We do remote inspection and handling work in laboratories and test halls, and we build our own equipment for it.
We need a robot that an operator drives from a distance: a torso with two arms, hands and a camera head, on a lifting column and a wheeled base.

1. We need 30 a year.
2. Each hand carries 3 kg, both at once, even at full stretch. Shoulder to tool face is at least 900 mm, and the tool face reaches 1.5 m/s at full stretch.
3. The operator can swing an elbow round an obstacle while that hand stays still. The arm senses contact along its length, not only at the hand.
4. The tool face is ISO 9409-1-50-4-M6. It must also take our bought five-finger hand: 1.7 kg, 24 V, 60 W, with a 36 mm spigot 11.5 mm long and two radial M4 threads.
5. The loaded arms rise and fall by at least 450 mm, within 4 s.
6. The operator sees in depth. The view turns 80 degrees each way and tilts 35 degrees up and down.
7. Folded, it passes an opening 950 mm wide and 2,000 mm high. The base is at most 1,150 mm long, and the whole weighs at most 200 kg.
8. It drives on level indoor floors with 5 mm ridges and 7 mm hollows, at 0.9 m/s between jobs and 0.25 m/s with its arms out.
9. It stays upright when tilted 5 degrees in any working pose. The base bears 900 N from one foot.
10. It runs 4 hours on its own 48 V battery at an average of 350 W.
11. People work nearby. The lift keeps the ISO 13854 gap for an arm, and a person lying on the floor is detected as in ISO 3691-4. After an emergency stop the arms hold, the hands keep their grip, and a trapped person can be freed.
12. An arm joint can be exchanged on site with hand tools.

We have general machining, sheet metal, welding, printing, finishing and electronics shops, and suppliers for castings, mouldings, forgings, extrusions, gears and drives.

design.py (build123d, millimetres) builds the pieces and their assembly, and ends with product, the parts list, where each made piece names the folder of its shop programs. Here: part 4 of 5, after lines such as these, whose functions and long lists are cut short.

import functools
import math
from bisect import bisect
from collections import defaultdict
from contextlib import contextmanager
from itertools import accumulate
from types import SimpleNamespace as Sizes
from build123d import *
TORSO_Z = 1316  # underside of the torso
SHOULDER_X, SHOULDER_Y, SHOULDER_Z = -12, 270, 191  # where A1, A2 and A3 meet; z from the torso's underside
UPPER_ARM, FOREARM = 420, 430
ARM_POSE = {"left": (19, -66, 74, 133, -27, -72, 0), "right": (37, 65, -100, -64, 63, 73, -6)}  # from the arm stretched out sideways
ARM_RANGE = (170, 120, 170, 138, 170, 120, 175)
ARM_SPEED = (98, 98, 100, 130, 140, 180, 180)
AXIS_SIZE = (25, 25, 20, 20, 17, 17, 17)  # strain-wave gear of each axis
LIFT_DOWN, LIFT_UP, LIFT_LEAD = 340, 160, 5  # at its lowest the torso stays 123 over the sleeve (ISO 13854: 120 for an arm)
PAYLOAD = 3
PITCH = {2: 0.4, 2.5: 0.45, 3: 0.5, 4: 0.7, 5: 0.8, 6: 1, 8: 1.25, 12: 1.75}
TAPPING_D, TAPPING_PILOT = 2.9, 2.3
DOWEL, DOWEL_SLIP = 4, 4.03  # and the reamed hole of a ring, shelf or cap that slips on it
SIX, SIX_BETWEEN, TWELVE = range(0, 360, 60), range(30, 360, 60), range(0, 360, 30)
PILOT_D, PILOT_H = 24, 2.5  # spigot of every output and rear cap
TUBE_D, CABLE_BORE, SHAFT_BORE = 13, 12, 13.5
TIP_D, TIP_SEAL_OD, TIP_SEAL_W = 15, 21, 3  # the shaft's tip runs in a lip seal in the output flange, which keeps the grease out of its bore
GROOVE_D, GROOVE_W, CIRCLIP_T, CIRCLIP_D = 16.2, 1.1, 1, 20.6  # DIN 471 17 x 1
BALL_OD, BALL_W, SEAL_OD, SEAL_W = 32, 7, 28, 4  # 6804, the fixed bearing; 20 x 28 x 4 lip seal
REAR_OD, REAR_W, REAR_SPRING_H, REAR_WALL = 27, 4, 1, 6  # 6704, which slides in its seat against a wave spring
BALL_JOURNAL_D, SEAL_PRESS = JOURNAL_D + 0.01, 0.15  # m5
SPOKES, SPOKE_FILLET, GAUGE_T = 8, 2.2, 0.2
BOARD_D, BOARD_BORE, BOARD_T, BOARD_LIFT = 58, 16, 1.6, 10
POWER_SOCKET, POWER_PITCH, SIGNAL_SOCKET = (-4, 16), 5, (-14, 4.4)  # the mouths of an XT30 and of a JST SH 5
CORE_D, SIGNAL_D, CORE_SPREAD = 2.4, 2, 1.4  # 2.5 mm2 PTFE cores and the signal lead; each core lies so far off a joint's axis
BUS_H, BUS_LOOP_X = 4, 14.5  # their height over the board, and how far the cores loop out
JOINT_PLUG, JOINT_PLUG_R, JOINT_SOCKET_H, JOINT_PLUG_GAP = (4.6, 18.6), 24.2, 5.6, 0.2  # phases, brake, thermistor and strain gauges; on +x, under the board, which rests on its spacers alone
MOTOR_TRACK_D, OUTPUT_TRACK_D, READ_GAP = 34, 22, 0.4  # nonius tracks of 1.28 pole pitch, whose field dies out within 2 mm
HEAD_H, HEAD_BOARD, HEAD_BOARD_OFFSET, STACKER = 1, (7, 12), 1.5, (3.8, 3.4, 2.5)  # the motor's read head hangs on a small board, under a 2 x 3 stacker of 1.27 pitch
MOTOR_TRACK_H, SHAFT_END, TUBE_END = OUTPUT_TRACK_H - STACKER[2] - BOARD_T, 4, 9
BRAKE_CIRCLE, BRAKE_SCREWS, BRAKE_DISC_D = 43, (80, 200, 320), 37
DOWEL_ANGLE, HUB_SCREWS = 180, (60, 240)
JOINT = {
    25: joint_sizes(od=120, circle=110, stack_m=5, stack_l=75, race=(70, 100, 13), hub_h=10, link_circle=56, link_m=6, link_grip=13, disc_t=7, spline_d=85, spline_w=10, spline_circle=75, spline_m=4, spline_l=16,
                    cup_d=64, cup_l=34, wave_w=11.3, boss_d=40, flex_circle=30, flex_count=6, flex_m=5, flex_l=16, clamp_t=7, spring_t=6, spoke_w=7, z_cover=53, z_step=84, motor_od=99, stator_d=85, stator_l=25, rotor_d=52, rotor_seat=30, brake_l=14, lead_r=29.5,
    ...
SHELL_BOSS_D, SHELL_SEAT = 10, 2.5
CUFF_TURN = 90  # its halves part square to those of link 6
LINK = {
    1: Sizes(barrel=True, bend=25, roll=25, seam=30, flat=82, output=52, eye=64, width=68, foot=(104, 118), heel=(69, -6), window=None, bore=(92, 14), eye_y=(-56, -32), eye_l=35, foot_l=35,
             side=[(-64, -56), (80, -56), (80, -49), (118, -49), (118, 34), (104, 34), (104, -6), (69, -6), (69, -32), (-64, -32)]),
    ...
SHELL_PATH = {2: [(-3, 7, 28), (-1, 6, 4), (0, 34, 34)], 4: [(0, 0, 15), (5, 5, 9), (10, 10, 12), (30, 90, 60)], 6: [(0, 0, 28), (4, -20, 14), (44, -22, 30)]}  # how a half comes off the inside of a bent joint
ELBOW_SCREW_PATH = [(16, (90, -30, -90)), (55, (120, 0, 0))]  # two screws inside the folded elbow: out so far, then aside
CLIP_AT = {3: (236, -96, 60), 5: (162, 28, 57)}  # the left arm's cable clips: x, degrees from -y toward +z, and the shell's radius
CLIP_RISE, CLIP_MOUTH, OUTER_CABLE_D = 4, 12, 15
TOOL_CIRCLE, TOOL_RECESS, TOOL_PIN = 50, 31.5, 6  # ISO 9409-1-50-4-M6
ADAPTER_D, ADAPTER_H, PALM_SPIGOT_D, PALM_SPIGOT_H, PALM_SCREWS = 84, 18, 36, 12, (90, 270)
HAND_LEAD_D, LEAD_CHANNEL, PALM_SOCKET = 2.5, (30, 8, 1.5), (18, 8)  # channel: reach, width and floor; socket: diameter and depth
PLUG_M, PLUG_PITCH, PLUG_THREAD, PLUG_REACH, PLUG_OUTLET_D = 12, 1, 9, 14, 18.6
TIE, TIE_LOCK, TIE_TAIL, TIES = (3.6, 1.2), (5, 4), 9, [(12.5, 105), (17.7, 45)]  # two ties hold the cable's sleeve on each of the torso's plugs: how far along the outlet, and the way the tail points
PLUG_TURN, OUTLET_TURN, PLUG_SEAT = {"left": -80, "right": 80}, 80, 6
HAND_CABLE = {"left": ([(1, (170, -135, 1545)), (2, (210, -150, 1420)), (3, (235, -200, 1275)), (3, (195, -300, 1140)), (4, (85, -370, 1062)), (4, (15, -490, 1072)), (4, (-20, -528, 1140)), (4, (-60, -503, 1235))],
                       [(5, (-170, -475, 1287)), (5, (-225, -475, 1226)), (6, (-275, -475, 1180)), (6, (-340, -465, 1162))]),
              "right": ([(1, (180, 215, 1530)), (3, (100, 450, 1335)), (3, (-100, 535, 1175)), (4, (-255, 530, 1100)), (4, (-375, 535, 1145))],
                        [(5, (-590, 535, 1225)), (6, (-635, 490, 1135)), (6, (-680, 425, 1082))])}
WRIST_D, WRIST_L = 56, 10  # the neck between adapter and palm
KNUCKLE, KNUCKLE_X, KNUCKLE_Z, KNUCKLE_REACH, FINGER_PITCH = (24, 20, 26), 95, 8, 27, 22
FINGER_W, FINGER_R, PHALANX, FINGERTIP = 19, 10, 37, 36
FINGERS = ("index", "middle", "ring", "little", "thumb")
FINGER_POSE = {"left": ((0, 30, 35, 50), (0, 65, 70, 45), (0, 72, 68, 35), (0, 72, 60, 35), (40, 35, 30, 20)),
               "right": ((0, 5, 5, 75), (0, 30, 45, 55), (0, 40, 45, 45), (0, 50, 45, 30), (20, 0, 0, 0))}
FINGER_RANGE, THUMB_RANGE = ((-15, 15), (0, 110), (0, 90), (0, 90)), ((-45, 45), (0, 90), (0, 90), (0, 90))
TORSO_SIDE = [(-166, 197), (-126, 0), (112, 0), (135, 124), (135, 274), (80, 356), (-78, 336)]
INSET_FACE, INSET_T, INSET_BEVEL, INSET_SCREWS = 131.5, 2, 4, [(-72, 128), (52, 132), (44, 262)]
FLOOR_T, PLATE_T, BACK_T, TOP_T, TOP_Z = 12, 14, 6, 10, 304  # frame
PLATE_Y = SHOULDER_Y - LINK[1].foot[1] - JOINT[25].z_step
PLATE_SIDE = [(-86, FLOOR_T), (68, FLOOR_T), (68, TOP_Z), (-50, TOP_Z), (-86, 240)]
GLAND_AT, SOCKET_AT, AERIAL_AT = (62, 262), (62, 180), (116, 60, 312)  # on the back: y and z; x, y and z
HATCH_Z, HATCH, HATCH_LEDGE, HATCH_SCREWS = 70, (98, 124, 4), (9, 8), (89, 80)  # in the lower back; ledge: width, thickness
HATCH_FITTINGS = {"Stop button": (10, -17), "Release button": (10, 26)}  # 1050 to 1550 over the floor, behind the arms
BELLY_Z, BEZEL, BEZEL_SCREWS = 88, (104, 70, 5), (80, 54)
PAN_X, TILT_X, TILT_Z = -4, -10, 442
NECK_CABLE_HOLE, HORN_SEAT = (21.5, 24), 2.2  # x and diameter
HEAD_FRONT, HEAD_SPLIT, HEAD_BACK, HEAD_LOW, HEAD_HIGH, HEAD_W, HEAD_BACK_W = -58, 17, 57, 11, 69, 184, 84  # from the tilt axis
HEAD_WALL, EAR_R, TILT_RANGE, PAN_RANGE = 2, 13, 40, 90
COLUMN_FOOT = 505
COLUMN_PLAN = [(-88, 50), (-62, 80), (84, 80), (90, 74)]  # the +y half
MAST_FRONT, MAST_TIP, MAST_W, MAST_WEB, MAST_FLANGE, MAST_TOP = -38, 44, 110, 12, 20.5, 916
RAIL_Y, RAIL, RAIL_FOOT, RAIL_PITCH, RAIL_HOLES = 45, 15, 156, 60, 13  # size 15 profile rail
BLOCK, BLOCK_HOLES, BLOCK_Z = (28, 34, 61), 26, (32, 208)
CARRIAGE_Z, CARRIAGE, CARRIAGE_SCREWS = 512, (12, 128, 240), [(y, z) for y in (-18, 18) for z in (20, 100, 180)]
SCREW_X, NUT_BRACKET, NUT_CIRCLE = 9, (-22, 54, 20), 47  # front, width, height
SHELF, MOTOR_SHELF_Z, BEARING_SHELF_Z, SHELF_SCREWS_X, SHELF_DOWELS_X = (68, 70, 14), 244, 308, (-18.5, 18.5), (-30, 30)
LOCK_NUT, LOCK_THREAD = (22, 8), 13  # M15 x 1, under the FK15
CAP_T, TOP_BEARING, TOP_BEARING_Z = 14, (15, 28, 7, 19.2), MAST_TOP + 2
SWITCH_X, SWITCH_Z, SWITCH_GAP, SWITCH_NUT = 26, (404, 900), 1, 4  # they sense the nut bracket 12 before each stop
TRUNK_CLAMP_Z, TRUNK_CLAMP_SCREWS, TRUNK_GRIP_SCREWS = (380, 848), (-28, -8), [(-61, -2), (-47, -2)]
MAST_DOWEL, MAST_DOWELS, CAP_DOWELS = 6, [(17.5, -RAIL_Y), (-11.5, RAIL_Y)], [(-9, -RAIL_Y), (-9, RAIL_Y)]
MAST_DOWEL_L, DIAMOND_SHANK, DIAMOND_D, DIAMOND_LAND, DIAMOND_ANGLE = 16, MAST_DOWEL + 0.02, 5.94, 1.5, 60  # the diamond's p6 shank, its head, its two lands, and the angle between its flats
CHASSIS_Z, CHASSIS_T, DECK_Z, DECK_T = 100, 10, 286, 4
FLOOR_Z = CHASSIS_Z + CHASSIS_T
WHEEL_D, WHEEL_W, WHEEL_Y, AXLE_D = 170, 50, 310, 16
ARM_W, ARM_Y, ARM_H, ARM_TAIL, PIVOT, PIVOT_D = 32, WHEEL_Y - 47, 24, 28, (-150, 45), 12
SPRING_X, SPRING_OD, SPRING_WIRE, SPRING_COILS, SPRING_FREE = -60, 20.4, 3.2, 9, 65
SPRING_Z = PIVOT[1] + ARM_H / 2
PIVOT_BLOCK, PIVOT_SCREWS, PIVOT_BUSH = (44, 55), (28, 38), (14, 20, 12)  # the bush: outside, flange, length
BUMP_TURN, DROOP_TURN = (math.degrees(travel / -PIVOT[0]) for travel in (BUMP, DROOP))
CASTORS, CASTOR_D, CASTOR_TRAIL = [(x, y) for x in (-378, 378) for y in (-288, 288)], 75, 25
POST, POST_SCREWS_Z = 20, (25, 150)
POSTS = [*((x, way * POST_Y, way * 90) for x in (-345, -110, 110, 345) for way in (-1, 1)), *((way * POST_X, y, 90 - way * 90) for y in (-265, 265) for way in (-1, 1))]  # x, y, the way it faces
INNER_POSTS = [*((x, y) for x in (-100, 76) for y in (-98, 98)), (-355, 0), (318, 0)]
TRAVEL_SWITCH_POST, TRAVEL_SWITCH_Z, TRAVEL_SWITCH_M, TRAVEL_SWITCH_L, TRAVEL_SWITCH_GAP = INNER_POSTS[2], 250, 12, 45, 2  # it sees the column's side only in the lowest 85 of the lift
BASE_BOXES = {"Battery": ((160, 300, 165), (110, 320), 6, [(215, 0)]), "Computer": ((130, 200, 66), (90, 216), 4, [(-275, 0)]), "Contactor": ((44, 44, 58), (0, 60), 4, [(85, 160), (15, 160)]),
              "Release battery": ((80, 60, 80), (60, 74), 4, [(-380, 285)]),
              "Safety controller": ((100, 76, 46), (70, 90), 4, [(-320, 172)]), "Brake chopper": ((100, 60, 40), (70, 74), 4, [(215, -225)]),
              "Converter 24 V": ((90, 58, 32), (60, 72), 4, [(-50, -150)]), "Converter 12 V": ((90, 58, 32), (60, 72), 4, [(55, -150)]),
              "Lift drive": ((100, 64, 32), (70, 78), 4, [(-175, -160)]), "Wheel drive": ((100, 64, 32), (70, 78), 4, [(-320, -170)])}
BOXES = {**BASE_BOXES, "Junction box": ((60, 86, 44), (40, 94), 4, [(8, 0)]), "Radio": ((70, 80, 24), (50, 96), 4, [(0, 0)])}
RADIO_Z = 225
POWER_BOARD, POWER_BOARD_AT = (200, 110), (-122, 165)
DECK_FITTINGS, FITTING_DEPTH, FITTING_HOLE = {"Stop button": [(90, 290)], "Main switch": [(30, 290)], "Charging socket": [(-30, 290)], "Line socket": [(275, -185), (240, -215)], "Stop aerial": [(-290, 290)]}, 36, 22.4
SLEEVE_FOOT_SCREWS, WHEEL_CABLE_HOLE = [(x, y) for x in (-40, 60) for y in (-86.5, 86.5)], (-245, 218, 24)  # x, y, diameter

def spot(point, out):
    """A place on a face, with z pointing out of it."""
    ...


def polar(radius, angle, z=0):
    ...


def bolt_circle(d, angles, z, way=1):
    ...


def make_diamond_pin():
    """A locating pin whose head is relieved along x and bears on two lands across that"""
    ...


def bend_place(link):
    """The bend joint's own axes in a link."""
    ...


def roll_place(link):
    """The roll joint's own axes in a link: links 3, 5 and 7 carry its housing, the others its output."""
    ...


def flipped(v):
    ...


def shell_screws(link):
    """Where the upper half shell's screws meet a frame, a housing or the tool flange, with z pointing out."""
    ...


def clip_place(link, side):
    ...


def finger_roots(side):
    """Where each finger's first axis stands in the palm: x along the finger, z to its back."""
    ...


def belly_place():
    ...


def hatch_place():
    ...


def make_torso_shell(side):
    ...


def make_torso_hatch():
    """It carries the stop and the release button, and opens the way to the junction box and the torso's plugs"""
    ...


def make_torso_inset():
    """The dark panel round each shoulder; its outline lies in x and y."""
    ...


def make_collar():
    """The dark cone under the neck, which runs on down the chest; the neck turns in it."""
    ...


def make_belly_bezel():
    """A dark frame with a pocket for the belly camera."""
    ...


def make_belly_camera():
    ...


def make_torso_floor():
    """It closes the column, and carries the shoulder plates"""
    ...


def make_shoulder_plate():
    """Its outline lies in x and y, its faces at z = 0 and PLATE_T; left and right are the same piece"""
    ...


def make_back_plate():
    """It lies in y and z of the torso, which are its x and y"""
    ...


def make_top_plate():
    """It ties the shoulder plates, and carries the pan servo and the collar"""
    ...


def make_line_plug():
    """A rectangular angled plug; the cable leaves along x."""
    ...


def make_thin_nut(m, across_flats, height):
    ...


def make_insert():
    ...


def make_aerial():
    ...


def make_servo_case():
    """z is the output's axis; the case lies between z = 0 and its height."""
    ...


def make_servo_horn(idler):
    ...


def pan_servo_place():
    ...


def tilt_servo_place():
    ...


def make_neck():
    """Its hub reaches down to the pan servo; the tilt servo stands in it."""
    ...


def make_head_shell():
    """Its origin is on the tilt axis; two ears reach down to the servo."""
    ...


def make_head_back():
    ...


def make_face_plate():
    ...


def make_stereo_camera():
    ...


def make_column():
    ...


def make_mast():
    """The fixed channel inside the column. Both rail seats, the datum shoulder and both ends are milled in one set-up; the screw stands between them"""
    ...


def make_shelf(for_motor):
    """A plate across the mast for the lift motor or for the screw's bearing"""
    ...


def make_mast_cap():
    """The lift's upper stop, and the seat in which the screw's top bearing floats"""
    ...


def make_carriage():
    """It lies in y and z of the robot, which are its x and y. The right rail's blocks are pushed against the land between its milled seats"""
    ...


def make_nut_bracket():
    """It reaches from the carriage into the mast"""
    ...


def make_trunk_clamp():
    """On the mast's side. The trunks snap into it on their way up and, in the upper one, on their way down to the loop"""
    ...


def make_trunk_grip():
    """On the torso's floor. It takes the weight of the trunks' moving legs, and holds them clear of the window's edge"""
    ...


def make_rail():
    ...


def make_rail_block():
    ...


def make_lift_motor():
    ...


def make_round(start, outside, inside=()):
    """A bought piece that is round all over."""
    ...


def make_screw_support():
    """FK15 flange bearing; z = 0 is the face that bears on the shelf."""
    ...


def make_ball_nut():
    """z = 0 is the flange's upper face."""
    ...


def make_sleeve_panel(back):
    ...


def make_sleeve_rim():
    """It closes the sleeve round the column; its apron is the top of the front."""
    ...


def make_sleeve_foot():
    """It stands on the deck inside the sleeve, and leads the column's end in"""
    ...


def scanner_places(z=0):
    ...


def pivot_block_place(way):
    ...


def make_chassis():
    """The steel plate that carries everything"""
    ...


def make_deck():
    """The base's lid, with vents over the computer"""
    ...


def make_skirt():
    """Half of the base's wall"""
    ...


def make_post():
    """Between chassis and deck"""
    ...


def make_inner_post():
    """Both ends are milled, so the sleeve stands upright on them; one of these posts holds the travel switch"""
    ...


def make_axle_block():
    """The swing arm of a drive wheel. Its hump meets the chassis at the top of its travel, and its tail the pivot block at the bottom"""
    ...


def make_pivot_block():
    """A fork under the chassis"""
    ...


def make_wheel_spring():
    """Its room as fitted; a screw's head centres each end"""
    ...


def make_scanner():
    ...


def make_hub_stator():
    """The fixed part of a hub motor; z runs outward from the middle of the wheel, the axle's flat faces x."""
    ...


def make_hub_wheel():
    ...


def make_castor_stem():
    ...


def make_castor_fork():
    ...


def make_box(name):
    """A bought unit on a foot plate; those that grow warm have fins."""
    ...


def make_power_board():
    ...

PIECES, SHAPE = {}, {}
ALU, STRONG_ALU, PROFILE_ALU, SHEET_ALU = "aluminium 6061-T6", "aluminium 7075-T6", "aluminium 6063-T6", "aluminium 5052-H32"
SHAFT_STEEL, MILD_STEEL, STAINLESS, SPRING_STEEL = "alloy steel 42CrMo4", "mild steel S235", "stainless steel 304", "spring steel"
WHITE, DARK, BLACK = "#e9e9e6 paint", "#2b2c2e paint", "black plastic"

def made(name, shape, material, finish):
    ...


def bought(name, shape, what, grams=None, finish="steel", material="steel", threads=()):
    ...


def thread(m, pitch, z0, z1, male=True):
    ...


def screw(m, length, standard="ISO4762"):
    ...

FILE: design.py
def list_body_pieces():
    for side in ARM_POSE:
        made(f"Torso shell {side}", make_torso_shell(side), "PA12", WHITE)
    made("Torso inset", make_torso_inset(), SHEET_ALU, DARK)
    for name, shape, finish in (("Torso hatch", make_torso_hatch(), WHITE), ("Collar", make_collar(), DARK), ("Belly bezel", make_belly_bezel(), DARK), ("Neck", make_neck(), WHITE), ("Head shell", make_head_shell(), WHITE),
                                ("Head back", make_head_back(), "#b4b4b2 paint"), ("Face plate", make_face_plate(), "#8e8e90 paint"), ("Sleeve rim", make_sleeve_rim(), WHITE),
                                ("Sleeve foot", make_sleeve_foot(), BLACK), ("Trunk clamp", make_trunk_clamp(), BLACK), ("Trunk grip", make_trunk_grip(), BLACK)):
        made(name, shape, "PA12", finish)
    for name, shape in (("Torso floor", make_torso_floor()), ("Shoulder plate", make_shoulder_plate()), ("Back plate", make_back_plate()), ("Top plate", make_top_plate()), ("Motor shelf", make_shelf(True)),
                        ("Bearing shelf", make_shelf(False)), ("Mast cap", make_mast_cap()), ("Carriage", make_carriage()), ("Nut bracket", make_nut_bracket()), ("Axle block", make_axle_block()), ("Pivot block", make_pivot_block()), ("Post", make_post()),
                        ("Inner post", make_inner_post())):
        made(name, shape, ALU, "aluminium")
    made("Wheel spring", make_wheel_spring(), SPRING_STEEL, "steel")
    bought("Pivot bush", make_round(1 - PIVOT_BUSH[2], ((PIVOT_BUSH[0] + 0.06, 0), (PIVOT_BUSH[1], 1)), ((PIVOT_D + 0.05, 1),)), "flanged plain bush 12 x 14 x 12", 1, "grey plastic", "acetal")
    made("Column", make_column(), PROFILE_ALU, "#222324 paint")
    made("Mast", make_mast(), PROFILE_ALU, "aluminium")
    bought("Diamond pin", make_diamond_pin(), f"diamond locating pin {MAST_DOWEL} x {MAST_DOWEL_L}, hardened, press-fit shank p6, head {DIAMOND_D} with lands of {DIAMOND_LAND}", 3)
    made("Chassis", make_chassis(), MILD_STEEL, DARK)
    for name, shape in (("Sleeve front", make_sleeve_panel(False)), ("Sleeve back", make_sleeve_panel(True)), ("Skirt", make_skirt())):
        made(name, shape, SHEET_ALU, WHITE)
    made("Deck", make_deck(), SHEET_ALU, DARK)
    made("Power board", make_power_board(), "FR4", "green plastic")
    for name, idler in (("Pan", False), ("Tilt", True)):
        bought(f"{name} servo", make_servo_case(), f"{name.lower()} servo actuator XM430, 12 V 20 W", 74, BLACK, "aluminium")
        bought(f"{name} horn", make_servo_horn(idler), f"{name.lower()} servo actuator XM430, 12 V 20 W", 8, "aluminium", "aluminium")
    bought("Stereo camera", make_stereo_camera(), "stereo camera, 120 mm base, USB 5 V 2 W", 230, BLACK, "aluminium")
    bought("Belly camera", make_belly_camera(), "depth camera, USB 5 V 2 W", 75, BLACK, "aluminium")
    bought("Aerial", make_aerial(), "rod aerial 2.4 and 5 GHz", 14, BLACK, "TPE", thread(6, 1, 0, -6))
    bought("Insert M6", make_insert(), "INSERT M6x8", finish="brass")
    bought("Line plug", make_line_plug(), "angled panel plug M12, network", 35, BLACK, "PA6", thread(PLUG_M, PLUG_PITCH, 0, -PLUG_THREAD - 5))
    bought("Plug nut", make_thin_nut(PLUG_M, 15, 3), "panel nut M12 x 1", 2, "brass", "brass", thread(PLUG_M, PLUG_PITCH, 0, 3, False))
    bought("Rail", make_rail(), "profile rail guide, size 15, 760 long", 1100)
    bought("Rail block", make_rail_block(), "profile rail guide, size 15, 760 long", 180)
    motor, ball_screw, support = "servo motor with brake and encoder, 48 V 400 W, 1.27 N m", f"ball screw 20 x {LIFT_LEAD}", "flange bearing unit FK15"
    bought("Lift motor", make_lift_motor(), motor, 1700, BLACK)
    bought("Lift motor shaft", make_round(-40, ((14, 30),)), motor, 85)
    bought("Coupling", make_round(0, ((32, 30),), ((14, 13), (8, 15), (12, 30))), "bellows clamp coupling 14 / 12", 55, "aluminium", "aluminium")
    top = TOP_BEARING_Z - BEARING_SHELF_Z - SHELF[2]
    bought("Ball screw", make_round(-44, ((12, -SHELF[2] - LOCK_THREAD), (14.99, 15), (20, top - 1), (18, top), (TOP_BEARING[0] + 0.01, top + TOP_BEARING[2] + 1))), ball_screw, 1400, threads=thread(15, 1, -SHELF[2] + 1, -SHELF[2] - LOCK_THREAD))
    bought("Lock nut", make_thin_nut(15, *LOCK_NUT), "bearing lock nut M15 x 1", 16, "blackened steel", threads=thread(15, 1, 0, LOCK_NUT[1], False))
    bought("Ball nut", make_ball_nut(), ball_screw, 340)
    bought("Screw support", make_screw_support(), support, 330, "blackened steel")
    bought("Screw support ring", make_round(-SHELF[2] - 1, ((21, 15),), ((15.01, 15),)), support, 40)
    bought("Buffer", make_round(0, ((44, 4),), ((24, 4),)), "rubber buffer ring 44 x 24 x 4", 5, "black rubber", "rubber NBR")
    tip, hub = NUT_BRACKET[1] / 2 + SWITCH_GAP - MAST_W / 2, "hub motor wheel 170 mm with Hall sensors, safety encoder and spring-applied brake 12 N m, 48 V 250 W"
    bought("End switch", make_round(tip, ((8, SWITCH_NUT + 2), (6, 10))), "inductive proximity switch M8, 2 mm on any metal, two-wire break contact, 10 to 30 V", 15, "brass", "brass", thread(8, 1, SWITCH_NUT + 2, tip))
    bought("Switch nut", make_thin_nut(8, 13, SWITCH_NUT), "lock nut M8 x 1", 3, "brass", "brass", thread(8, 1, 0, SWITCH_NUT, False))
    m, tip = TRAVEL_SWITCH_M, COLUMN_PLAN[1][1] + TRAVEL_SWITCH_GAP + TRAVEL_SWITCH_POST[1] - POST / 2
    bought("Travel switch", make_round(tip, ((m, tip + TRAVEL_SWITCH_L), (8, tip + TRAVEL_SWITCH_L + 6))), "inductive safety switch M12, two outputs, 4 mm on any metal, 24 V", 30, "brass", "brass", thread(m, 1, tip + TRAVEL_SWITCH_L, tip))
    bought("Travel switch nut", make_thin_nut(m, 17, SWITCH_NUT), "lock nut M12 x 1", 4, "brass", "brass", thread(m, 1, 0, SWITCH_NUT, False))
    bought("Hub motor stator", make_hub_stator(), hub, 2000)
    bought("Hub motor wheel", make_hub_wheel(), hub, 1700, "black rubber", "aluminium")
    bought("Castor stem", make_castor_stem(), "swivel castor 75 mm, 100 kg", 50, "zinc steel", threads=thread(12, PITCH[12], 0, CHASSIS_T - 1))
    bought("Castor fork", make_castor_fork(), "swivel castor 75 mm, 100 kg", 230, "zinc steel")
    bought("Castor wheel", make_round(-12.5, ((CASTOR_D, 12.5),), ((8.1, 12.5),)), "swivel castor 75 mm, 100 kg", 140, "grey plastic", "PA6")
    for name, what, grams, finish in (
            ("Battery", "lithium iron phosphate battery 48 V 30 Ah, 120 A for 10 s, with protection, 100 A fuse and thermistor", 14000, "#27415f paint"), ("Computer", "fanless computer 12 V 60 W", 2400, DARK),
            ("Contactor", "DC contactor 48 V 125 A with mirror contact, coil 24 V 3 W with suppressor", 300, BLACK),
            ("Safety controller", "two-channel safety controller with radio stop receiver and aerial socket, two encoder inputs, two safety CAN ports, monitored reset and timed relay outputs of 8 A, 24 V 8 W", 450, "#d8b21c plastic"),
            ("Release battery", "buffer battery 24 V 36 Wh, 8 A, with charger, signal contact and 30 minute timer", 500, BLACK),
            ("Brake chopper", "brake chopper with resistor and thermal cut-out contact, on at 59 V, 1500 W for 2 s", 400, "aluminium"), ("Converter 24 V", "DC converter 48 V to 24 V 300 W", 420, "aluminium"),
            ("Converter 12 V", "DC converter 48 V to 12 V 150 W", 330, "aluminium"), ("Lift drive", "servo drive 48 V 12 A, 30 A peak, with encoder input, brake output, safe torque off and CAN", 300, DARK),
            ("Wheel drive", "dual hub motor drive 48 V, 2 x 15 A, with Hall inputs, brake outputs, release input, slow input, safe torque off and CAN", 400, DARK),
            ("Junction box", "junction box with terminals, four 15 A fuses, network switch and USB and RS-485 server, 48 V 2 x 30 A", 220, "grey plastic"), ("Radio", "wireless network client 12 V 5 W", 180, DARK)):
        bought(name, make_box(name), what, grams, finish, "aluminium")
    for name, what, top, finish in (("Stop button", "emergency stop button 22 mm, two break contacts", ((30, 8), (18, 16), (40, 30)), "#c0281e plastic"), ("Main switch", "key switch 22 mm: push, off, on and a sprung reset, 48 V 2 A", ((29, 14),), BLACK),
                                    ("Release button", "guarded push button 22 mm, one make and one break contact, 24 V 1 A", ((29, 10),), BLACK),
                                    ("Charging socket", "charging socket 22 mm, 58 V 15 A", ((29, 8),), BLACK), ("Line socket", "panel socket 22 mm, network", ((29, 6), (18, 30)), BLACK),
                                    ("Stop aerial", "low-profile aerial 868 MHz on a 22 mm stud", ((54, 14), (44, 22)), BLACK)):
        bought(name, make_round(-FITTING_DEPTH, ((20, -14), (22, 0), *top)), what, 45, finish, "PA6", thread(22, 1.5, 0, -14))
    bought("Scanner", make_scanner(), "safety laser scanner, 270 degrees, 24 V 4 W", 250, "#d8b21c plastic", "aluminium")
    bought("Fitting nut", make_thin_nut(22, 27, 5), "panel nut M22 x 1.5", 4, BLACK, "PA6", thread(22, 1.5, 0, 5, False))


# ================================================================ Assembly
PLACES, BODIES, JOINS, JOINTS, COUPLES, DRIVES, CABLES, TOOLS, STOPS, SPRINGS, STEPS = defaultdict(list), defaultdict(list), [], [], [], [], [], [], [], [], [[]]
X, Y, Z = Vector(1, 0, 0), Vector(0, 1, 0), Vector(0, 0, 1)
HERE, TORSO = Location(), Pos(0, 0, TORSO_Z)


def point(at, *p):
    return (at * Pos(*p)).position


def toward(at, way=Z):
    return point(at, way) - at.position


def copy(kind, at, body, *joins):
    """One copy of a piece on a body; joins are (other copy, how)."""
    PLACES[kind].append(at)
    name = f"{kind}-{len(PLACES[kind])}"
    BODIES[body].append(name)
    JOINS.extend([name, other, how] for other, how in joins)
    return name


def step(names, way=None, travel=150):
    STEPS[-1].append({"put": list(names), **({"from": [round(v, 6) for v in way], "travel": travel} if way is not None else {})})


def fit(kind, at, body, way=None, travel=150, *joins):
    step([name := copy(kind, at, body, *joins)], way, travel)
    return name


@contextmanager
def group(name, way, travel=200):
    """What is built aside, and then put in as one."""
    STEPS.append([])
    yield
    steps = STEPS.pop()
    STEPS[-1].append({"group": name, "steps": steps})
    step(["@" + name], way, travel)


def drive_in(kind, seats, body, travel=None):
    """Screws or nuts at their seats; those that come the same way share a step."""
    ways = defaultdict(list)
    for seat in seats:
        ways[tuple(round(v, 6) + 0 for v in toward(seat))].append(copy(kind, seat, body))
    for way, names in ways.items():
        step(names, way, travel or round(SHAPE[kind].bounding_box().size.Z + 12))


def seats(kind, at, use):
    return [at * f.at * Pos(0, 0, -f.sink) for f in SHAPE[kind].features if f.use == use]


def fasten(kind, at, use, body, *size):
    """Screws of one size in those holes of a piece that have this use."""
    drive_in(screw(*size), seats(kind, at, use), body)


def hinge(name, on, moves, at, axis, span=None):
    JOINTS.append({"name": name, "type": "hinge", "on": on, "moves": moves, "at": at.position, "axis": toward(at, axis), **({"range": list(span)} if span else {})})


def driven(joint, by, rated, peak, speed, brake=False):
    DRIVES.append({"joint": joint, "by": by, "rated": rated, "peak": peak, "speed": speed, "brake": brake})


def cable(d, corners, finish="black rubber"):
    """A cable along (body, point) corners, each rounded to three diameters, or (body, point, radius)."""
    spots = [Vector(corner[1]) for corner in corners]
    ways = [(b - a).normalized() for a, b in zip(spots, spots[1:])]
    through = [[corners[0][0], spots[0], ways[0]]]
    for (body, _, *own), p, u, v in zip(corners[1:], spots[1:], ways, ways[1:]):
        turn, radius = math.radians(u.get_angle(v)) / 2, own[0] if own else 3.05 * d
        if turn < 0.001:
            through.append([body, p, u])
            continue
        reach = radius * math.tan(turn)
        through += [[body, p - u * reach, u], [body, p + (v - u).normalized() * radius * (1 / math.cos(turn) - 1), (u + v).normalized()], [body, p + v * reach, v]]
    CABLES.append({"d": d, "finish": finish, "through": [*through, [corners[-1][0], spots[-1], ways[-1]]]})


def hanging(d, points):
    """A cable that hangs free through (body, point) or (body, point, direction)."""
    spots = [Vector(p[1]) for p in points]
    ways = [Vector(p[2]) if len(p) > 2 else ((spots[k + 1] - spots[k]).normalized() + (spots[k] - spots[k - 1]).normalized()).normalized() for k, p in enumerate(points)]
    CABLES.append({"d": d, "finish": "black rubber", "through": [[p[0], s, w] for p, s, w in zip(points, spots, ways)]})


def ball_bearing(kind, at, case, rotor, shaft, way, travel):
    """It is pressed on its shaft by the inner ring, before the outer ring has a seat."""
    step([copy(kind + " inner ring", at, rotor, (shaft, "press")), outer := copy(kind + " outer ring", at, case)], way, travel)
    return outer


def joint_unit(name, n, at, case, out_at, output):
    """One actuator. at and case: place and body of its housing; out_at and output: those of its output."""
    s, rotor, rear, front = JOINT[n], name + " rotor", toward(at), -toward(at)
    housing = fit(f"Motor housing {n}", at, case)
    STEPS[-1].append({"put": [copy("Lead potting", at * Pos(s.gauge_r, 0, s.z_motor), case, (housing, "glue"))], "in_place": "poured"})  # round a length of flat lead, which is soldered to the gauge ring later
    stator = fit(f"Stator {n}", at, case, rear, 60, (housing, "glue"))
    fit("Lip seal", at * Pos(0, 0, s.z_wall - BALL_W - SEAL_W - 0.3), case, front, 30, (housing, "press"))
    with group(name + " shaft", rear):
        shaft = fit(f"Motor shaft {n}", at, rotor)
        magnets = fit(f"Rotor {n}", at, rotor, rear, 60, (shaft, "glue"))
        fit("Tube bush", at * Pos(0, 0, s.z_boss + SHAFT_END), rotor, rear, 20, (shaft, "press"))
        fixed = ball_bearing("Bearing", at * Pos(0, 0, s.z_wall - BALL_W), case, rotor, shaft, front, 45)
    JOINS.append([fixed, housing, "glue"])  # retaining compound, which lets go when the housing is warmed
    with group(name + " brake", rear, 40):
        step([copy(f"Brake {n}", at, case), copy(f"Brake disc {n}", at * Pos(0, 0, s.z_brake), rotor)])
    ball_bearing("Rear bearing", at * Pos(0, 0, s.z_back), case, rotor, shaft, rear, 20)
    fit("Wave spring", at * Pos(0, 0, s.z_back + REAR_W), case, rear, 20)
    fit("Joint plug", at * Pos(0, 0, s.z_back), case, rear, 20)
    fit(f"Brake housing {n}", at, case, rear, 40)
    fasten(f"Brake housing {n}", at, "brake", case, 3, 8)
    fasten(f"Brake housing {n}", at, "rear", case, 2.5, 16)
    with group(name + " spring", front):
        spring = fit(f"Torque spring {n}", at, case)
        fit(f"Gauge ring {n}", at, case, rear, 20, (spring, "glue"))
        fit(f"Friction shim {n}", at, case, front, 20)
        flex = fit(f"Flexspline {n}", at, case, front, 50)
        fit(f"Flexspline clamp {n}", at, case, front, 50)
        fasten(f"Flexspline clamp {n}", at, "flex", case, s.flex_m, s.flex_l)
    fit("Circlip 17", at * Pos(0, 0, s.z_wave + s.wave_w), rotor, front, 25, (shaft, "snap"))
    wave = fit(f"Wave generator {n}", at, rotor, front, 40)
    fit("Circlip 17", at * Pos(0, 0, s.z_wave - CIRCLIP_T) * Rot(0, 0, 90), rotor, front, 15, (shaft, "snap"))
    with group(name + " output", front):
        flange = fit(f"Output flange {n}", out_at, output)
        fit(f"Cable tube {n}", out_at, output, rear, 60, (flange, "glue"))
        fit("Tip seal", out_at * spot((0, 0, s.z_tip_seal + TIP_SEAL_W), -Z), output, rear, 130, (flange, "press"))
        spline = fit(f"Circular spline {n}", out_at, output, rear)
        fasten(f"Circular spline {n}", out_at, "spline", output, s.spline_m, s.spline_l)
        step([copy(f"Inner race {n}", out_at, output), copy(f"Outer race {n}", at, case)], front, 40)
        hub = fit(f"Hub ring {n}", out_at, output, front, 30)
        fit(f"Grommet {CABLE_BORE}", out_at * spot((0, 0, -PILOT_H), -Z), output, front, 20, (hub, "press"))
        fasten(f"Hub ring {n}", out_at, "keep", output, 3, 10)
        fit(f"Dowel {DOWEL}x20", out_at * Pos(polar(s.link_circle / 2, DOWEL_ANGLE, -6)), output, front, 30, (flange, "press"))
        fit(f"Output housing {n}", at, case, rear)
        fit(f"Retaining ring {n}", at, case, front, 30)
    fasten(f"Retaining ring {n}", at, "stack", case, s.stack_m, s.stack_l)  # tightened crosswise while the rotor turns, so the gear centres itself within its seats' play
    for kind, place, body, seat, length in (("Motor encoder ring", at, rotor, BALL_JOURNAL_D, 8), ("Output encoder ring", out_at, output, TUBE_D, 6)):
        fit(kind, place * Pos(0, 0, s.z_boss), body, rear, 30)
        hole = next(f.at.position for f in SHAPE[kind].features if f.kind == "tapped")
        drive_in(f"Set screw M2x{length}", [place * spot((-seat / 2 - length, 0, s.z_boss + hole.Z), -X)], body)
    under = at * Pos(-MOTOR_TRACK_D / 2, 0, s.z_board - STACKER[2])
    fit_board("Drive board", at * Pos(0, 0, s.z_board), case, [("Head stacker", under), ("Head board", under * Pos(0, 0, -BOARD_T))])
    plug, notch = s.z_back - 1, s.gauge_r
    # The stator's sleeve holds three PTFE cores of 1 mm2 and the thermistor's pair; the brake's lead has two cores, and the gauges' flat lead four.
    for d, finish, corners in ((3.5, "red plastic", [(s.lead_r, 0, s.z_brake - 1), (JOINT_PLUG_R, 0, plug)]),
                               (1.5, "blue plastic", [(BRAKE_DISC_D / 2 + 1.7, -2.6, plug - 5), (JOINT_PLUG_R, -2.6, plug)]),
                               (0.3, "#b87a2a plastic", [(notch, 0, s.z_motor - 2 + GAUGE_T), (notch, 0, s.z_brake), (JOINT_PLUG_R, 2.6, plug)])):
        cable(d, [(case, point(at, *p)) for p in corners], finish)
    return Sizes(by=[stator, magnets], wave=wave, flex=flex, spline=spline, rotor=rotor, case=case, at=at, s=s)


def fit_board(kind, at, body, soldered=()):
    """soldered: pieces and their places, each hanging under the one before."""
    holes = seats(kind, at, "board")
    drive_in("Spacer", [p * Pos(0, 0, -BOARD_T - BOARD_LIFT) for p in holes], body)
    with group(f"{kind} {len(PLACES[kind]) + 1} unit", toward(at), 30):
        last = fit(kind, at, body)
        for other, place in soldered:
            last = fit(other, place, body, -toward(at), 10, (last, "solder"))
    drive_in(screw(2.5, 16), holes, body)


def cap_unit(unit, kind):
    """The rear cap or the tool flange on a roll joint."""
    cap = fit(kind, unit.at, unit.case, toward(unit.at), 40)
    fasten(kind, unit.at, "cap", unit.case, 3, 50)
    if kind != "Tool flange":
        fit(f"Dowel {DOWEL}x16", unit.at * Pos(polar(unit.s.link_circle / 2, DOWEL_ANGLE, unit.s.z_cap - 8)), unit.case, toward(unit.at), 30, (cap, "press"))
    return cap


def arm_places(side):
    """Each axis's place (x along a roll axis, y along a bend axis), and each link's own."""
    way = -1 if side == "left" else 1
    axes, links = [TORSO * Plane((SHOULDER_X, way * SHOULDER_Y, SHOULDER_Z), x_dir=(0, way, 0), z_dir=(0, 0, way)).location], {}
    for k, angle in enumerate(ARM_POSE[side], 1):
        axes.append(axes[-1] * Pos({4: UPPER_ARM, 6: FOREARM}.get(k, 0), 0, 0) * (Rot(angle, 0, 0) if k % 2 else Rot(0, angle, 0)))
        links[k] = axes[k] * Pos({3: UPPER_ARM, 5: FOREARM}.get(k, 0), 0, 0) * Rot(0, 180, 0) if k in (1, 3, 5) else axes[k] * Rot(CUFF_TURN * (k == 7), 0, 0)
    return axes, links


def shoulder_place(side):
    way = -1 if side == "left" else 1
    return TORSO * Plane((SHOULDER_X, way * (SHOULDER_Y - LINK[1].foot[1]), SHOULDER_Z), x_dir=-Z, z_dir=(0, -way, 0)).location


def arm_unit(side, k):
    """The actuator of axis k, with its joint, its rotor and its drive."""
    axes, links = arm_places(side)
    body = lambda link: f"{side} link {link}" if link else "torso"
    holder = k if k in (3, 5, 6, 7) else k - 1
    other = 2 * k - 1 - holder
    place = roll_place if k % 2 else bend_place
    name = f"{side} A{k}"
    unit = joint_unit(name, AXIS_SIZE[k - 1], links[holder] * place(holder) if holder else shoulder_place(side), body(holder), links[other] * place(other), body(other))
    angle, axis = ARM_POSE[side][k - 1], X if k % 2 else Y
    centre = Location(unit.at.position, axes[k].orientation)
    hinge(name, body(k - 1), body(k), centre, axis, (-ARM_RANGE[k - 1] - angle, ARM_RANGE[k - 1] - angle))
    hinge(unit.rotor, unit.case, unit.rotor, centre, axis)
    COUPLES.append({"follows": unit.rotor, "drive": name, "ratio": (unit.s.ratio + 1) * (1 if holder < k else -1), "between": [unit.wave, unit.spline if holder < k else unit.flex], "unit": True})
    driven(name, unit.by, unit.s.rated, unit.s.peak, ARM_SPEED[k - 1], True)
    return unit


def bus_end(unit, way, core, to_axis):
    """The corners of one core from a socket on this side of the board's bore: its mouth alone, or on to the joint's axis. Cores -1 and 1 are power, 0 is the signal lead."""
    if core:
        y, end = way * POWER_SOCKET[1] + core * POWER_PITCH / 2, core * CORE_SPREAD
        corners = [(POWER_SOCKET[0], y), (BUS_LOOP_X, y), (BUS_LOOP_X, end), (-0.5, end)]
    else:
        corners = [(SIGNAL_SOCKET[0], way * SIGNAL_SOCKET[1]), (-3.5, 0)]
    return [(unit.case, point(unit.at, x, y, unit.s.z_board + BOARD_T + BUS_H)) for x, y in (corners if to_axis else corners[:1])]


def bus_core(core, corners):
    cable(CORE_D if core else SIGNAL_D, corners, {-1: "black plastic", 0: "grey plastic", 1: "red plastic"}[core])


def build_arm(side, shoulder):
    _, at = arm_places(side)
    body, units = {k: f"{side} link {k}" for k in at}, {1: shoulder}

    def foot(link):
        f = LINK[link]
        fit(f"Link {link} frame", at[link], body[link], toward(at[link], -X), 60)
        fasten(f"Link {link} frame", at[link], "foot", body[link], JOINT[f.roll].link_m, f.foot_l, "ISO7380" if link == 6 else "ISO4762")  # the wrist's shell leaves room only for low heads
        if f.heel:
            fasten(f"Link {link} frame", at[link], "heel", body[link], JOINT[f.roll].link_m, f.foot_l + f.foot[0] - f.heel[0])

    def eye(link):
        s = JOINT[LINK[link].bend]
        fasten(f"Link {link} frame", at[link], "eye", body[link], s.stack_m if LINK[link].barrel else s.link_m, LINK[link].eye_l)

    def bend(link, k):
        with group(f"{side} A{k} unit", toward(at[link], Y if LINK[link].barrel else -Y), 70):
            units[k] = arm_unit(side, k)
        eye(link)

    def cover(link):
        halves = {}
        for half, way in (("A", 1), ("B", -1)):
            kind, place = (f"Link {link} shell {half}", at[link]) if link < 7 else ("Link 7 shell", at[link] * Rot(90 - 90 * way, 0, 0))
            halves[way] = copy(kind, place, body[link])
            moves = SHELL_PATH[link] if link in SHELL_PATH and way * ARM_POSE[side][link - 1] < 0 else [(0, 0, 60)]
            STEPS[-1].append({"put": [halves[way]], "path": [toward(at[link], Vector(x, y, way * z)) for x, y, z in moves]})
            own = [p * Pos(0, 0, SHELL_SEAT) for p in shell_screws(link)]
            own = [place * (spot(flipped(p.position), flipped(toward(p))) if way < 0 and link < 7 else p) for p in own]
            tight = ELBOW_SCREW_PATH if link == 4 and way * ARM_POSE[side][3] < -120 else []
            for seat, (out, (x, y, z)) in zip(own, tight):
                STEPS[-1].append({"put": [copy(screw(3, 8), seat, body[link])], "path": [toward(seat) * out, toward(at[link], Vector(x, y, way * z))]})
            drive_in(screw(3, 8), own[len(tight):], body[link], 55)
        if link in CLIP_AT:
            clip = at[link] * clip_place(link, side)
            fit(f"Link {link} clip", clip, body[link], toward(clip), 30, (halves[1 if clip_place(link, side).position.Z > 0 else -1], "glue"))

    foot(1)
    bend(1, 2)
    cover(1)
    with group(f"{side} upper arm", toward(at[2], Y), 40):
        units[3] = arm_unit(side, 3)
        cap_unit(units[3], "Rear cap 20")
        foot(2)
        foot(3)
        bend(3, 4)
        cover(3)
    eye(2)
    cover(2)
    with group(f"{side} forearm", toward(at[4], Y), 40):
        units[5] = arm_unit(side, 5)
        cap_unit(units[5], "Rear cap 17")
        foot(4)
        foot(5)
        bend(5, 6)
    eye(4)
    cover(4)
    cover(5)
    with group(f"{side} wrist", toward(at[6], -Y), 55):
        units[7] = arm_unit(side, 7)
        flange = cap_unit(units[7], "Tool flange")
        foot(6)
    eye(6)
    cover(6)
    cover(7)
    tool = units[7].at * Pos(0, 0, JOINT[17].z_cap) * Rot(0, 0, -CUFF_TURN)
    plug = build_hand(side, tool, body[7], flange)

    # The bus goes from board to board through the hollow shafts: two power cores, and a lead with CAN, the safe 24 V and the release line. Each run is a finished harness, whose plugs pass the 12 bore.
    # An XT30 bears 15 A, so the power has two branches: one ends at A2, the other passes through A1 and A2 and feeds A3 to A7.
    # An actuator gets its leads before its cap. They meet their neighbours' at a pair of the same plugs in each link, so that a joint comes off by itself; drawn as one run
    def way_through(link, lane):
        f = LINK[link]
        level = f.output - JOINT[f.bend].z_board - BOARD_T - BUS_H if f.barrel else max(y for _, y in f.side) + 4
        corners = {1: [(28, level), (92, -55), (92, 0)], 2: [(0, level), (70, level), (108, 0)], 3: [(34, level), (68, -57), (88, -56), (88, 0)],
                   4: [(0, level), (84, level), (134, 0)], 5: [(0, level), (66, level), (98, 0)], 6: [(32, level), (52, -50), (52, 0)]}[link]
        return [(body[link], point(at[link], x, y, lane * (CORE_D + 0.2))) for x, y in corners]
    box = TORSO_Z + box_top("Junction box").Z
    for core in (-1, 0, 1):
        for link, (bent, rolled) in {1: (2, 1), 2: (2, 3), 3: (4, 3), 4: (4, 5), 5: (6, 5), 6: (6, 7)}.items():
            way = 1 if link % 2 else -1
            start = bus_end(units[bent], -way, core, not LINK[link].barrel)
            if core and link == 2:
                behind = point(shoulder.at, 2.2, core * CORE_SPREAD, shoulder.s.z_board + BOARD_T + BUS_H + CORE_D + 0.2)
                start = [("torso", (behind.X, behind.Y, box)), ("torso", behind), (body[1], point(at[1], LINK[1].bore[0], core * (CORE_D + 0.2), 0)), *way_through(1, 2 * core)[1::-1], start[-1]]
            bus_core(core, [*start, *way_through(link, core), *bus_end(units[rolled], way, core, True)[::-1]])
        mouth = bus_end(shoulder, -1, core, False)[0]
        bus_core(core, [mouth, ("torso", mouth[1] - Z * 70), ("torso", (SHOULDER_X + 8 + 3 * core, mouth[1].Y, box))])

    clip, outlet = at[5] * clip_place(5, side) * Pos(0, 0, 3 + OUTER_CABLE_D / 2), hand_outlet(side)
    over_elbow, to_hand = HAND_CABLE[side]
    hanging(OUTER_CABLE_D, [("torso", point(outlet, 20, 0, PLUG_REACH), toward(outlet, X)), *((body[k], p) for k, p in over_elbow),
                            (body[5], point(clip, 12, 0, 0), toward(clip, -X)), (body[5], point(clip, -12, 0, 0), toward(clip, -X)),
                            *((body[k], p) for k, p in to_hand), (body[7], point(plug, 20, 0, PLUG_REACH), toward(plug, -X))])

def build_hand(side, tool, body, flange):
    out = toward(tool)
    fit(f"Dowel {TOOL_PIN}x16", tool * Pos(TOOL_CIRCLE / 2, 0, -8), body, out, 30, (flange, "press"))
    fit("Hand adapter", tool, body, out, 40)
    fasten("Hand adapter", tool, "tool", body, 6, 20)
    plug = tool * Plane(polar(ADAPTER_D / 2, 180, ADAPTER_H / 2), x_dir=-Z, z_dir=-X).location * Rot(0, 0, PLUG_TURN[side])
    fit("Cable plug", plug, body, toward(plug), 30)  # a socket screwed in, and an angled plug on it with a coupling nut; one piece here
    at = tool * Plane((0, 0, ADAPTER_H + WRIST_L), x_dir=Z, z_dir=Y * (1 if side == "right" else -1)).location
    low, socket = LEAD_CHANNEL[2] + 2, ADAPTER_H - PALM_SPIGOT_H + 0.5 + PALM_SOCKET[1]
    cable(HAND_LEAD_D, [(body, point(tool, -r, 0, z)) for r, z in ((ADAPTER_D / 2 - PLUG_THREAD, ADAPTER_H / 2), (LEAD_CHANNEL[0] - 2, ADAPTER_H / 2), (PALM_SPIGOT_D / 2, low), (0, low), (0, socket))])
    names, steps = [palm := copy(f"Palm {side}", at, body)], (HERE, Pos(0, 0, -KNUCKLE_REACH), Pos(PHALANX, 0, 0), Pos(PHALANX, 0, 0))
    for finger, root, pose in zip(FINGERS, finger_roots(side), FINGER_POSE[side]):
        place, on, last = at * root, body, palm
        for k, (kind, reach, angle, (low, high)) in enumerate(zip(("Knuckle", "First phalanx", "Second phalanx", "Last phalanx"), steps, pose, THUMB_RANGE if finger == "thumb" else FINGER_RANGE), 1):
            name, place = f"{side} {finger} {k}", place * reach * (Rot(0, 0, angle) if k == 1 else Rot(0, angle, 0))
            names.append(copy(kind, place, name))
            hinge(name, on, name, place, Z if k == 1 else Y, (low - angle, high - angle))
            driven(name, [last, names[-1]], 0.4, 2, 300)
            on, last = name, names[-1]
        names.append(copy("Finger pad", place, on))
    step(names, out, 40)
    fasten("Hand adapter", tool, "palm", body, 4, 30, "ISO10642")
    TOOLS.append({"on": palm, "at": point(at, KNUCKLE_X, 0, -30), "payload_kg": PAYLOAD})
    return plug


def back_fitting(side, y, z, turn):
    """A plug's place on the torso's back; its cable leaves downward, turned outward by so much."""
    way = -1 if side == "left" else 1
    return TORSO * Plane((TORSO_SIDE[3][0] + 1, way * y, z), x_dir=-Z, z_dir=X).location * Rot(0, 0, way * turn)


def hand_outlet(side):
    return back_fitting(side, *GLAND_AT, OUTLET_TURN)


def fit_box(name, at, body):
    _, _, m, places = BOXES[name]
    for x, y in places:
        fit(name, at * Pos(x, y), body, toward(at), 80)
        fasten(name, at * Pos(x, y), "foot", body, m, 8 if name == "Radio" else 2 * m + 2 * (m == 4))


def fit_switch(kind, nut, at, wall, aside):
    """A threaded switch, clamped in a wall between two nuts; the inner nut is brought from the side."""
    fit(kind, at, "base", toward(at), 45)
    drive_in(nut, [at], "base", 35)
    STEPS[-1].append({"put": [copy(nut, at * spot((0, 0, -wall), -Z), "base")], "path": [toward(at) * -(SWITCH_NUT + 4), aside]})


def build_chassis():
    chassis = fit("Chassis", HERE, "base")
    for side, way in (("left", -1), ("right", 1)):
        fit(f"Grommet {WHEEL_CABLE_HOLE[2]}", Pos(WHEEL_CABLE_HOLE[0], way * WHEEL_CABLE_HOLE[1], FLOOR_Z), "base", Z, 20, (chassis, "press"))
        arm, at, wheel = f"{side} swing arm", Pos(0, way * ARM_Y, 0), Plane((0, way * WHEEL_Y, WHEEL_D / 2), x_dir=X, z_dir=Y * way).location
        pivot, seat, top = at * Pos(PIVOT[0], 0, PIVOT[1]), at * Pos(SPRING_X, 0, SPRING_Z), at * spot((SPRING_X, 0, CHASSIS_Z), -Z)
        drive_in(screw(8, 10), [top], "base")
        with group(f"{side} wheel unit", -Z):
            lever = fit("Axle block", at, arm)
            for out in (-Y, Y):
                fit("Pivot bush", pivot * spot(out * ARM_W / 2, out), arm, out, 20, (lever, "press"))
            fork = fit("Pivot block", Pos(*pivot_block_place(way)), "base", Z, 40)
            fit(f"Dowel {PIVOT_D}x{PIVOT_BLOCK[1]}", pivot * spot(Y * -PIVOT_BLOCK[1] / 2, Y), "base", Y, 65, (fork, "press"))
            drive_in(screw(8, 10), [seat], arm)
            spring = fit("Wheel spring", seat, "base", Z, 60)
            step(motor := [copy("Hub motor stator", wheel, arm), copy("Hub motor wheel", wheel, f"{side} wheel")], Y * way, 60)
            drive_in("Set screw M8x10", [at * spot((AXLE_D / 2 + 9, y * ARM_W / 4, WHEEL_D / 2), X) for y in (-1, 1)], arm)
        drive_in(screw(6, 25), [p for p in seats("Chassis", HERE, "pivot") if p.position.Y * way > 0], "base")
        hinge(arm, "base", arm, pivot, Y, (-BUMP_TURN, DROOP_TURN))  # the wheel drops only where the floor falls away
        SPRINGS.append({"copy": spring, "from": [arm, seat.position], "to": ["base", top.position]})
        STOPS.extend([{"joint": arm, "at": -BUMP_TURN, "between": [lever, chassis]}, {"joint": arm, "at": DROOP_TURN, "between": [lever, fork]}])
        hinge(f"{side} wheel", arm, f"{side} wheel", wheel, Z * way)
        driven(f"{side} wheel", motor, 10, 20, 700, True)
    for k, (x, y) in enumerate(CASTORS, 1):
        stem = Pos(x, y, CHASSIS_Z)
        axle = stem * Pos(CASTOR_TRAIL, 0, CASTOR_D / 2 - CHASSIS_Z) * Rot(-90, 0, 0)
        step([copy("Castor stem", stem, "base"), copy("Castor fork", stem, f"castor {k}"), copy("Castor wheel", axle, f"castor wheel {k}")], -Z, 40)
        hinge(f"castor {k}", "base", f"castor {k}", stem, Z)
        hinge(f"castor wheel {k}", f"castor {k}", f"castor wheel {k}", axle, Z)


def build_lift():
    motor_at, support_at = Pos(SCREW_X, 0, MOTOR_SHELF_Z), Pos(SCREW_X, 0, BEARING_SHELF_Z + SHELF[2])
    nut_at = Pos(SCREW_X, 0, CARRIAGE_Z + CARRIAGE[2] - NUT_BRACKET[2])
    carriage_at = Plane((MAST_TIP + BLOCK[0], 0, CARRIAGE_Z), x_dir=Y, z_dir=X).location
    with group("lift", Z, 60):
        mast = fit("Mast", HERE, "base")
        dowel, diamond = (Vector(x, y, FLOOR_Z - MAST_DOWEL_L / 2) for x, y in MAST_DOWELS)
        fit(f"Dowel {MAST_DOWEL}x{MAST_DOWEL_L}", Pos(dowel), "base", -Z, 20, (mast, "press"))
        fit("Diamond pin", Plane(diamond, x_dir=dowel - diamond, z_dir=Z).location, "base", -Z, 20, (mast, "press"))  # its lands stand square to the line between the two pins
        with group("screw bearing", X, 100):
            fit("Bearing shelf", Pos(SCREW_X, 0, BEARING_SHELF_Z), "base")
            step([support := copy("Screw support", support_at, "base"), copy("Screw support ring", support_at, "lift screw")], Z, 40)
            fasten("Screw support", support_at, "support", "base", 5, 25)
            low = fit("Buffer", support_at * Pos(0, 0, 15), "base", Z, 20, (support, "glue"))
        with group("ball screw", Z, 680):
            step(drive := [copy("Ball screw", support_at, "lift screw"), copy("Ball nut", nut_at, "torso")])
            bracket = fit("Nut bracket", nut_at, "torso", Z, 220)
            fasten("Ball nut", nut_at, "nut", "torso", 6, 25)
            ball_bearing("Top bearing", Pos(SCREW_X, 0, TOP_BEARING_Z), "base", "lift screw", drive[0], Z, 20)
        fit("Lock nut", support_at * spot((0, 0, -SHELF[2] - 1), -Z), "lift screw", -Z, 35)
        with group("lift motor", -Z, 220):
            fit("Motor shelf", motor_at, "base")
            step(motor := [copy("Lift motor", motor_at, "base"), copy("Lift motor shaft", motor_at, "lift screw")], -Z, 50)
            fasten("Motor shelf", motor_at, "motor", "base", 5, 20)
            fit("Coupling", motor_at * Pos(0, 0, SHELF[2] + 4), "lift screw", Z, 30, (motor[1], "clamp"), (drive[0], "clamp"))
        for z in (MOTOR_SHELF_Z, BEARING_SHELF_Z):
            for x in SHELF_DOWELS_X:
                fit(f"Dowel {DOWEL}x24", spot((SCREW_X + x, SHELF[1] / 2 - 5, z + SHELF[2] / 2), Y), "base", Y, 35, (mast, "press"))
        fasten("Mast", HERE, "shelf", "base", 5, 30)
        # The right rail and its blocks are screwed down against their shoulders, and the left rail as the carriage runs along it. The nut's bracket is tightened last, at the foot of the stroke.
        for way in (-1, 1):
            rail = Pos(MAST_TIP, way * RAIL_Y, 0)
            fit("Rail", rail, "base", X, 40)
            fasten("Rail", rail, "rail", "base", 4, 16)
            for z in BLOCK_Z:
                fit("Rail block", rail * Pos(0, 0, CARRIAGE_Z + z), "torso", Z, 400)
        fit("Carriage", carriage_at, "torso", X, 40)
        fasten("Carriage", carriage_at, "block", "torso", 4, 12)
        fasten("Carriage", carriage_at, "bracket", "torso", 6, 20)
        for x, y in CAP_DOWELS:
            fit(f"Dowel {DOWEL}x16", Pos(x, y, MAST_TOP - 8), "base", Z, 20, (mast, "press"))
        with group("upper stop", Z, 40):
            cap = fit("Mast cap", Pos(0, 0, MAST_TOP), "base")
            high = fit("Buffer", Pos(SCREW_X, 0, MAST_TOP - 4), "base", -Z, 20, (cap, "glue"))
        fasten("Mast cap", Pos(0, 0, MAST_TOP), "cap", "base", 5, 16)
        for z in SWITCH_Z:
            fit_switch("End switch", "Switch nut", spot((SWITCH_X, MAST_W / 2, z), Y), MAST_FLANGE, X * 60)
        for z in TRUNK_CLAMP_Z:
            fit("Trunk clamp", Pos(0, 0, z), "base", -Y, 30)
            fasten("Trunk clamp", Pos(0, 0, z), "clamp", "base", 4, 16)
    fasten("Chassis", HERE, "mast", "base", 8, 30)
    fit("Column", Pos(0, 0, COLUMN_FOOT), "torso", Z, 460)
    fasten("Column", Pos(0, 0, COLUMN_FOOT), "carriage", "torso", 6, 16, "ISO10642")
    JOINTS.append({"name": "lift", "type": "slide", "on": "base", "moves": "torso", "at": [MAST_TIP + RAIL / 2, 0, CARRIAGE_Z + CARRIAGE[2] / 2], "axis": Z, "range": [-LIFT_DOWN, LIFT_UP]})
    hinge("lift screw", "base", "lift screw", support_at, Z)
    COUPLES.append({"follows": "lift screw", "drive": "lift", "ratio": -360 / LIFT_LEAD, "between": drive, "unit": True})
    STOPS.extend([{"joint": "lift", "at": -LIFT_DOWN, "between": [drive[1], low]}, {"joint": "lift", "at": LIFT_UP, "between": [bracket, high]}])
    driven("lift", motor, 1400, 2000, 200, True)


def travel_switch_place():
    return spot(Vector(*TRAVEL_SWITCH_POST, TRAVEL_SWITCH_Z) - Y * POST / 2, -Y)


def build_base():
    floor, deck = Pos(0, 0, FLOOR_Z), DECK_Z + DECK_T
    for name in BASE_BOXES:
        fit_box(name, floor, "base")
    fit_board("Power board", floor * Pos(*POWER_BOARD_AT, BOARD_LIFT), "base")
    step([copy("Post", floor * Pos(x, y) * Rot(0, 0, a), "base") for x, y, a in POSTS], Z, 40)
    for x, y in INNER_POSTS:
        if (x, y) != TRAVEL_SWITCH_POST:
            fit("Inner post", floor * Pos(x, y), "base", Z, 40)
    with group("switch post", Z, 100):
        fit("Inner post", floor * Pos(*TRAVEL_SWITCH_POST), "base")
        fit_switch("Travel switch", "Travel switch nut", travel_switch_place(), POST, X * 30)
    fasten("Chassis", HERE, "post", "base", 6, 25)
    step([copy("Scanner", at, "base") for at in scanner_places(FLOOR_Z)], Z, 20)
    fasten("Chassis", HERE, "scanner", "base", 4, 16)
    with group("deck", Z, 1100):
        fit("Deck", HERE, "base")
        fit("Sleeve foot", HERE, "base", Z, 30)
        fasten("Deck", HERE, "foot", "base", TAPPING_D, 13, "TAPPING")
        for name, places in DECK_FITTINGS.items():
            drive_in(name, [Pos(x, y, deck) for x, y in places], "base")
            drive_in("Fitting nut", [Pos(x, y, DECK_Z) * Rot(180, 0, 0) for x, y in places], "base", 45)
    fasten("Deck", HERE, "deck", "base", 6, 16, "ISO7380")
    for at in (HERE, Rot(0, 0, 180)):
        fit("Skirt", at, "base", toward(at, polar(1, -45)), 500)
        fasten("Skirt", at, "skirt", "base", 4, 10, "ISO7380")
    for kind, way in (("Sleeve back", X), ("Sleeve front", -X)):
        fit(kind, HERE, "base", way, 170)
    fit("Sleeve rim", HERE, "base", Z, 560)
    for kind in ("Sleeve back", "Sleeve front"):
        fasten(kind, HERE, "sleeve", "base", TAPPING_D, 8, "TAPPING")


def build_torso():
    shoulders = {}
    with group("torso frame", Z, 60):
        fit("Torso floor", TORSO, "torso")
        fit_box("Junction box", TORSO * Pos(0, 0, FLOOR_T), "torso")
        fit("Trunk grip", TORSO * Pos(0, 0, FLOOR_T), "torso", Z, 30)
        fasten("Trunk grip", TORSO * Pos(0, 0, FLOOR_T), "grip", "torso", 4, 20)
        for side, y in (("left", PLATE_T - PLATE_Y), ("right", PLATE_Y)):
            with group(f"{side} shoulder", Z, 60):
                shoulders[side] = unit = arm_unit(side, 1)
                fit("Shoulder plate", TORSO * Plane.XZ.offset(-y).location, "torso", toward(unit.at), 80)
                drive_in(screw(5, 25), [unit.at * p for p in bolt_circle(unit.s.circle, SIX_BETWEEN, unit.s.z_step + PLATE_T).local_locations], "torso")
        fasten("Torso floor", TORSO, "plate", "torso", 6, 20)
    fasten("Torso floor", TORSO, "column", "torso", 8, 30)
    back = TORSO * Plane((PLATE_SIDE[1][0], 0, 0), x_dir=Y, z_dir=X).location
    fit("Back plate", back, "torso", X, 40)
    fasten("Back plate", back, "back", "torso", 5, 16)
    fit_box("Radio", back * Pos(0, RADIO_Z, BACK_T) * Rot(0, 0, 90), "torso")
    top, pan = TORSO * Pos(0, 0, TOP_Z), TORSO * pan_servo_place()
    with group("neck base", Z, 60):
        plate = fit("Top plate", top, "torso")
        fit(f"Grommet {NECK_CABLE_HOLE[1]}", top * spot((NECK_CABLE_HOLE[0], 0, 0), -Z), "torso", -Z, 20, (plate, "press"))
        step(servo := [copy("Pan servo", pan, "torso"), copy("Pan horn", pan, "neck")], Z, 40)
        fasten("Top plate", top, "servo", "torso", 2.5, 12)
        fit("Collar", TORSO, "torso", Z, 150)
        fasten("Top plate", top, "collar", "torso", TAPPING_D, 19, "TAPPING")
    fasten("Top plate", top, "top", "torso", 5, 20)
    hinge("head pan", "torso", "neck", pan, Z, (-PAN_RANGE, PAN_RANGE))
    driven("head pan", servo, 1, 3, 120)
    for side, way in (("left", -1), ("right", 1)):
        with group(f"{side} torso side", Y * way, 200):
            shell = fit(f"Torso shell {side}", TORSO, "torso")
            plugs = []
            for kind, at in (("Cable plug", hand_outlet(side)), ("Line plug", back_fitting(side, *SOCKET_AT, 0))):
                plugs.append(fit(kind, at, "torso", X, 30))
                fit("Plug nut", at * Pos(0, 0, -PLUG_SEAT) * Rot(180, 0, 0), "torso", -X, 20)
            for along, turn in TIES:
                tie = hand_outlet(side) * Plane((along, 0, PLUG_REACH), x_dir=Z, z_dir=X).location * Rot(0, 0, -way * turn)
                STEPS[-1].append({"put": [copy("Cable tie", tie, "torso", (plugs[0], "tie"))], "in_place": "tied"})
            aerial = TORSO * Pos(AERIAL_AT[0], way * AERIAL_AT[1], AERIAL_AT[2])
            fit("Insert M6", aerial, "torso", Z, 20, (shell, "press"))  # knurled, and pressed in hot; drawn plain
            fit("Aerial", aerial, "torso", Z, 20)
        fit("Torso inset", TORSO * Plane.XZ.offset(INSET_FACE - INSET_T if side == "left" else -INSET_FACE).location, "torso", Y * way, 60)
        drive_in(screw(4, 70), [TORSO * spot((x, way * INSET_FACE, z), Y * way) for x, z in INSET_SCREWS], "torso")
    hatch = TORSO * hatch_place()
    with group("hatch", toward(hatch), 50):
        fit("Torso hatch", hatch, "torso")
        for kind, (x, y) in HATCH_FITTINGS.items():
            drive_in(kind, [hatch * Pos(x, y)], "torso")
            drive_in("Fitting nut", [hatch * Pos(x, y, -HATCH[2]) * Rot(180, 0, 0)], "torso", 45)
    fasten("Torso hatch", hatch, "hatch", "torso", TAPPING_D, 9.5, "TAPPING")
    belly = TORSO * belly_place()
    with group("belly camera", toward(belly), 50):
        fit("Belly bezel", belly, "torso")
        fit("Belly camera", belly * Pos(0, 0, BEZEL[2] - 26), "torso", toward(belly), 40)
        fasten("Belly bezel", belly, "camera", "torso", 3, 6)
    fasten("Belly bezel", belly, "bezel", "torso", TAPPING_D, 9.5, "TAPPING")
    return shoulders


def build_head():
    tilt, head = TORSO * tilt_servo_place(), TORSO * Pos(TILT_X, 0, TILT_Z)
    fit("Neck", TORSO, "neck", Z, 80)
    drive_in(screw(2, 4), seats("Neck", TORSO, "horn"), "neck", 110)
    step(servo := [copy("Tilt servo", tilt, "neck"), copy("Tilt horn", tilt, "head")], Z, 60)
    fasten("Neck", TORSO, "servo", "neck", 2.5, 8)
    with group("head", Z, 50):
        fit("Head shell", head, "head")
        camera = fit("Stereo camera", head * Pos(HEAD_FRONT + 4, 0, (HEAD_LOW + HEAD_HIGH) / 2 + 1), "head", -X, 60)
        fasten("Head shell", head, "camera", "head", 3, 8)
        fit("Face plate", head, "head", -X, 20, (camera, "glue"))
        fit("Head back", head, "head", X, 30)
        drive_in(screw(TAPPING_D, 9.5, "TAPPING"), seats("Head back", head, "back"), "head", 60)
    fasten("Head shell", head, "ear", "head", 2, 5)
    hinge("head tilt", "neck", "head", head, Y, (-TILT_RANGE, TILT_RANGE))
    driven("head tilt", servo, 1, 3, 120)
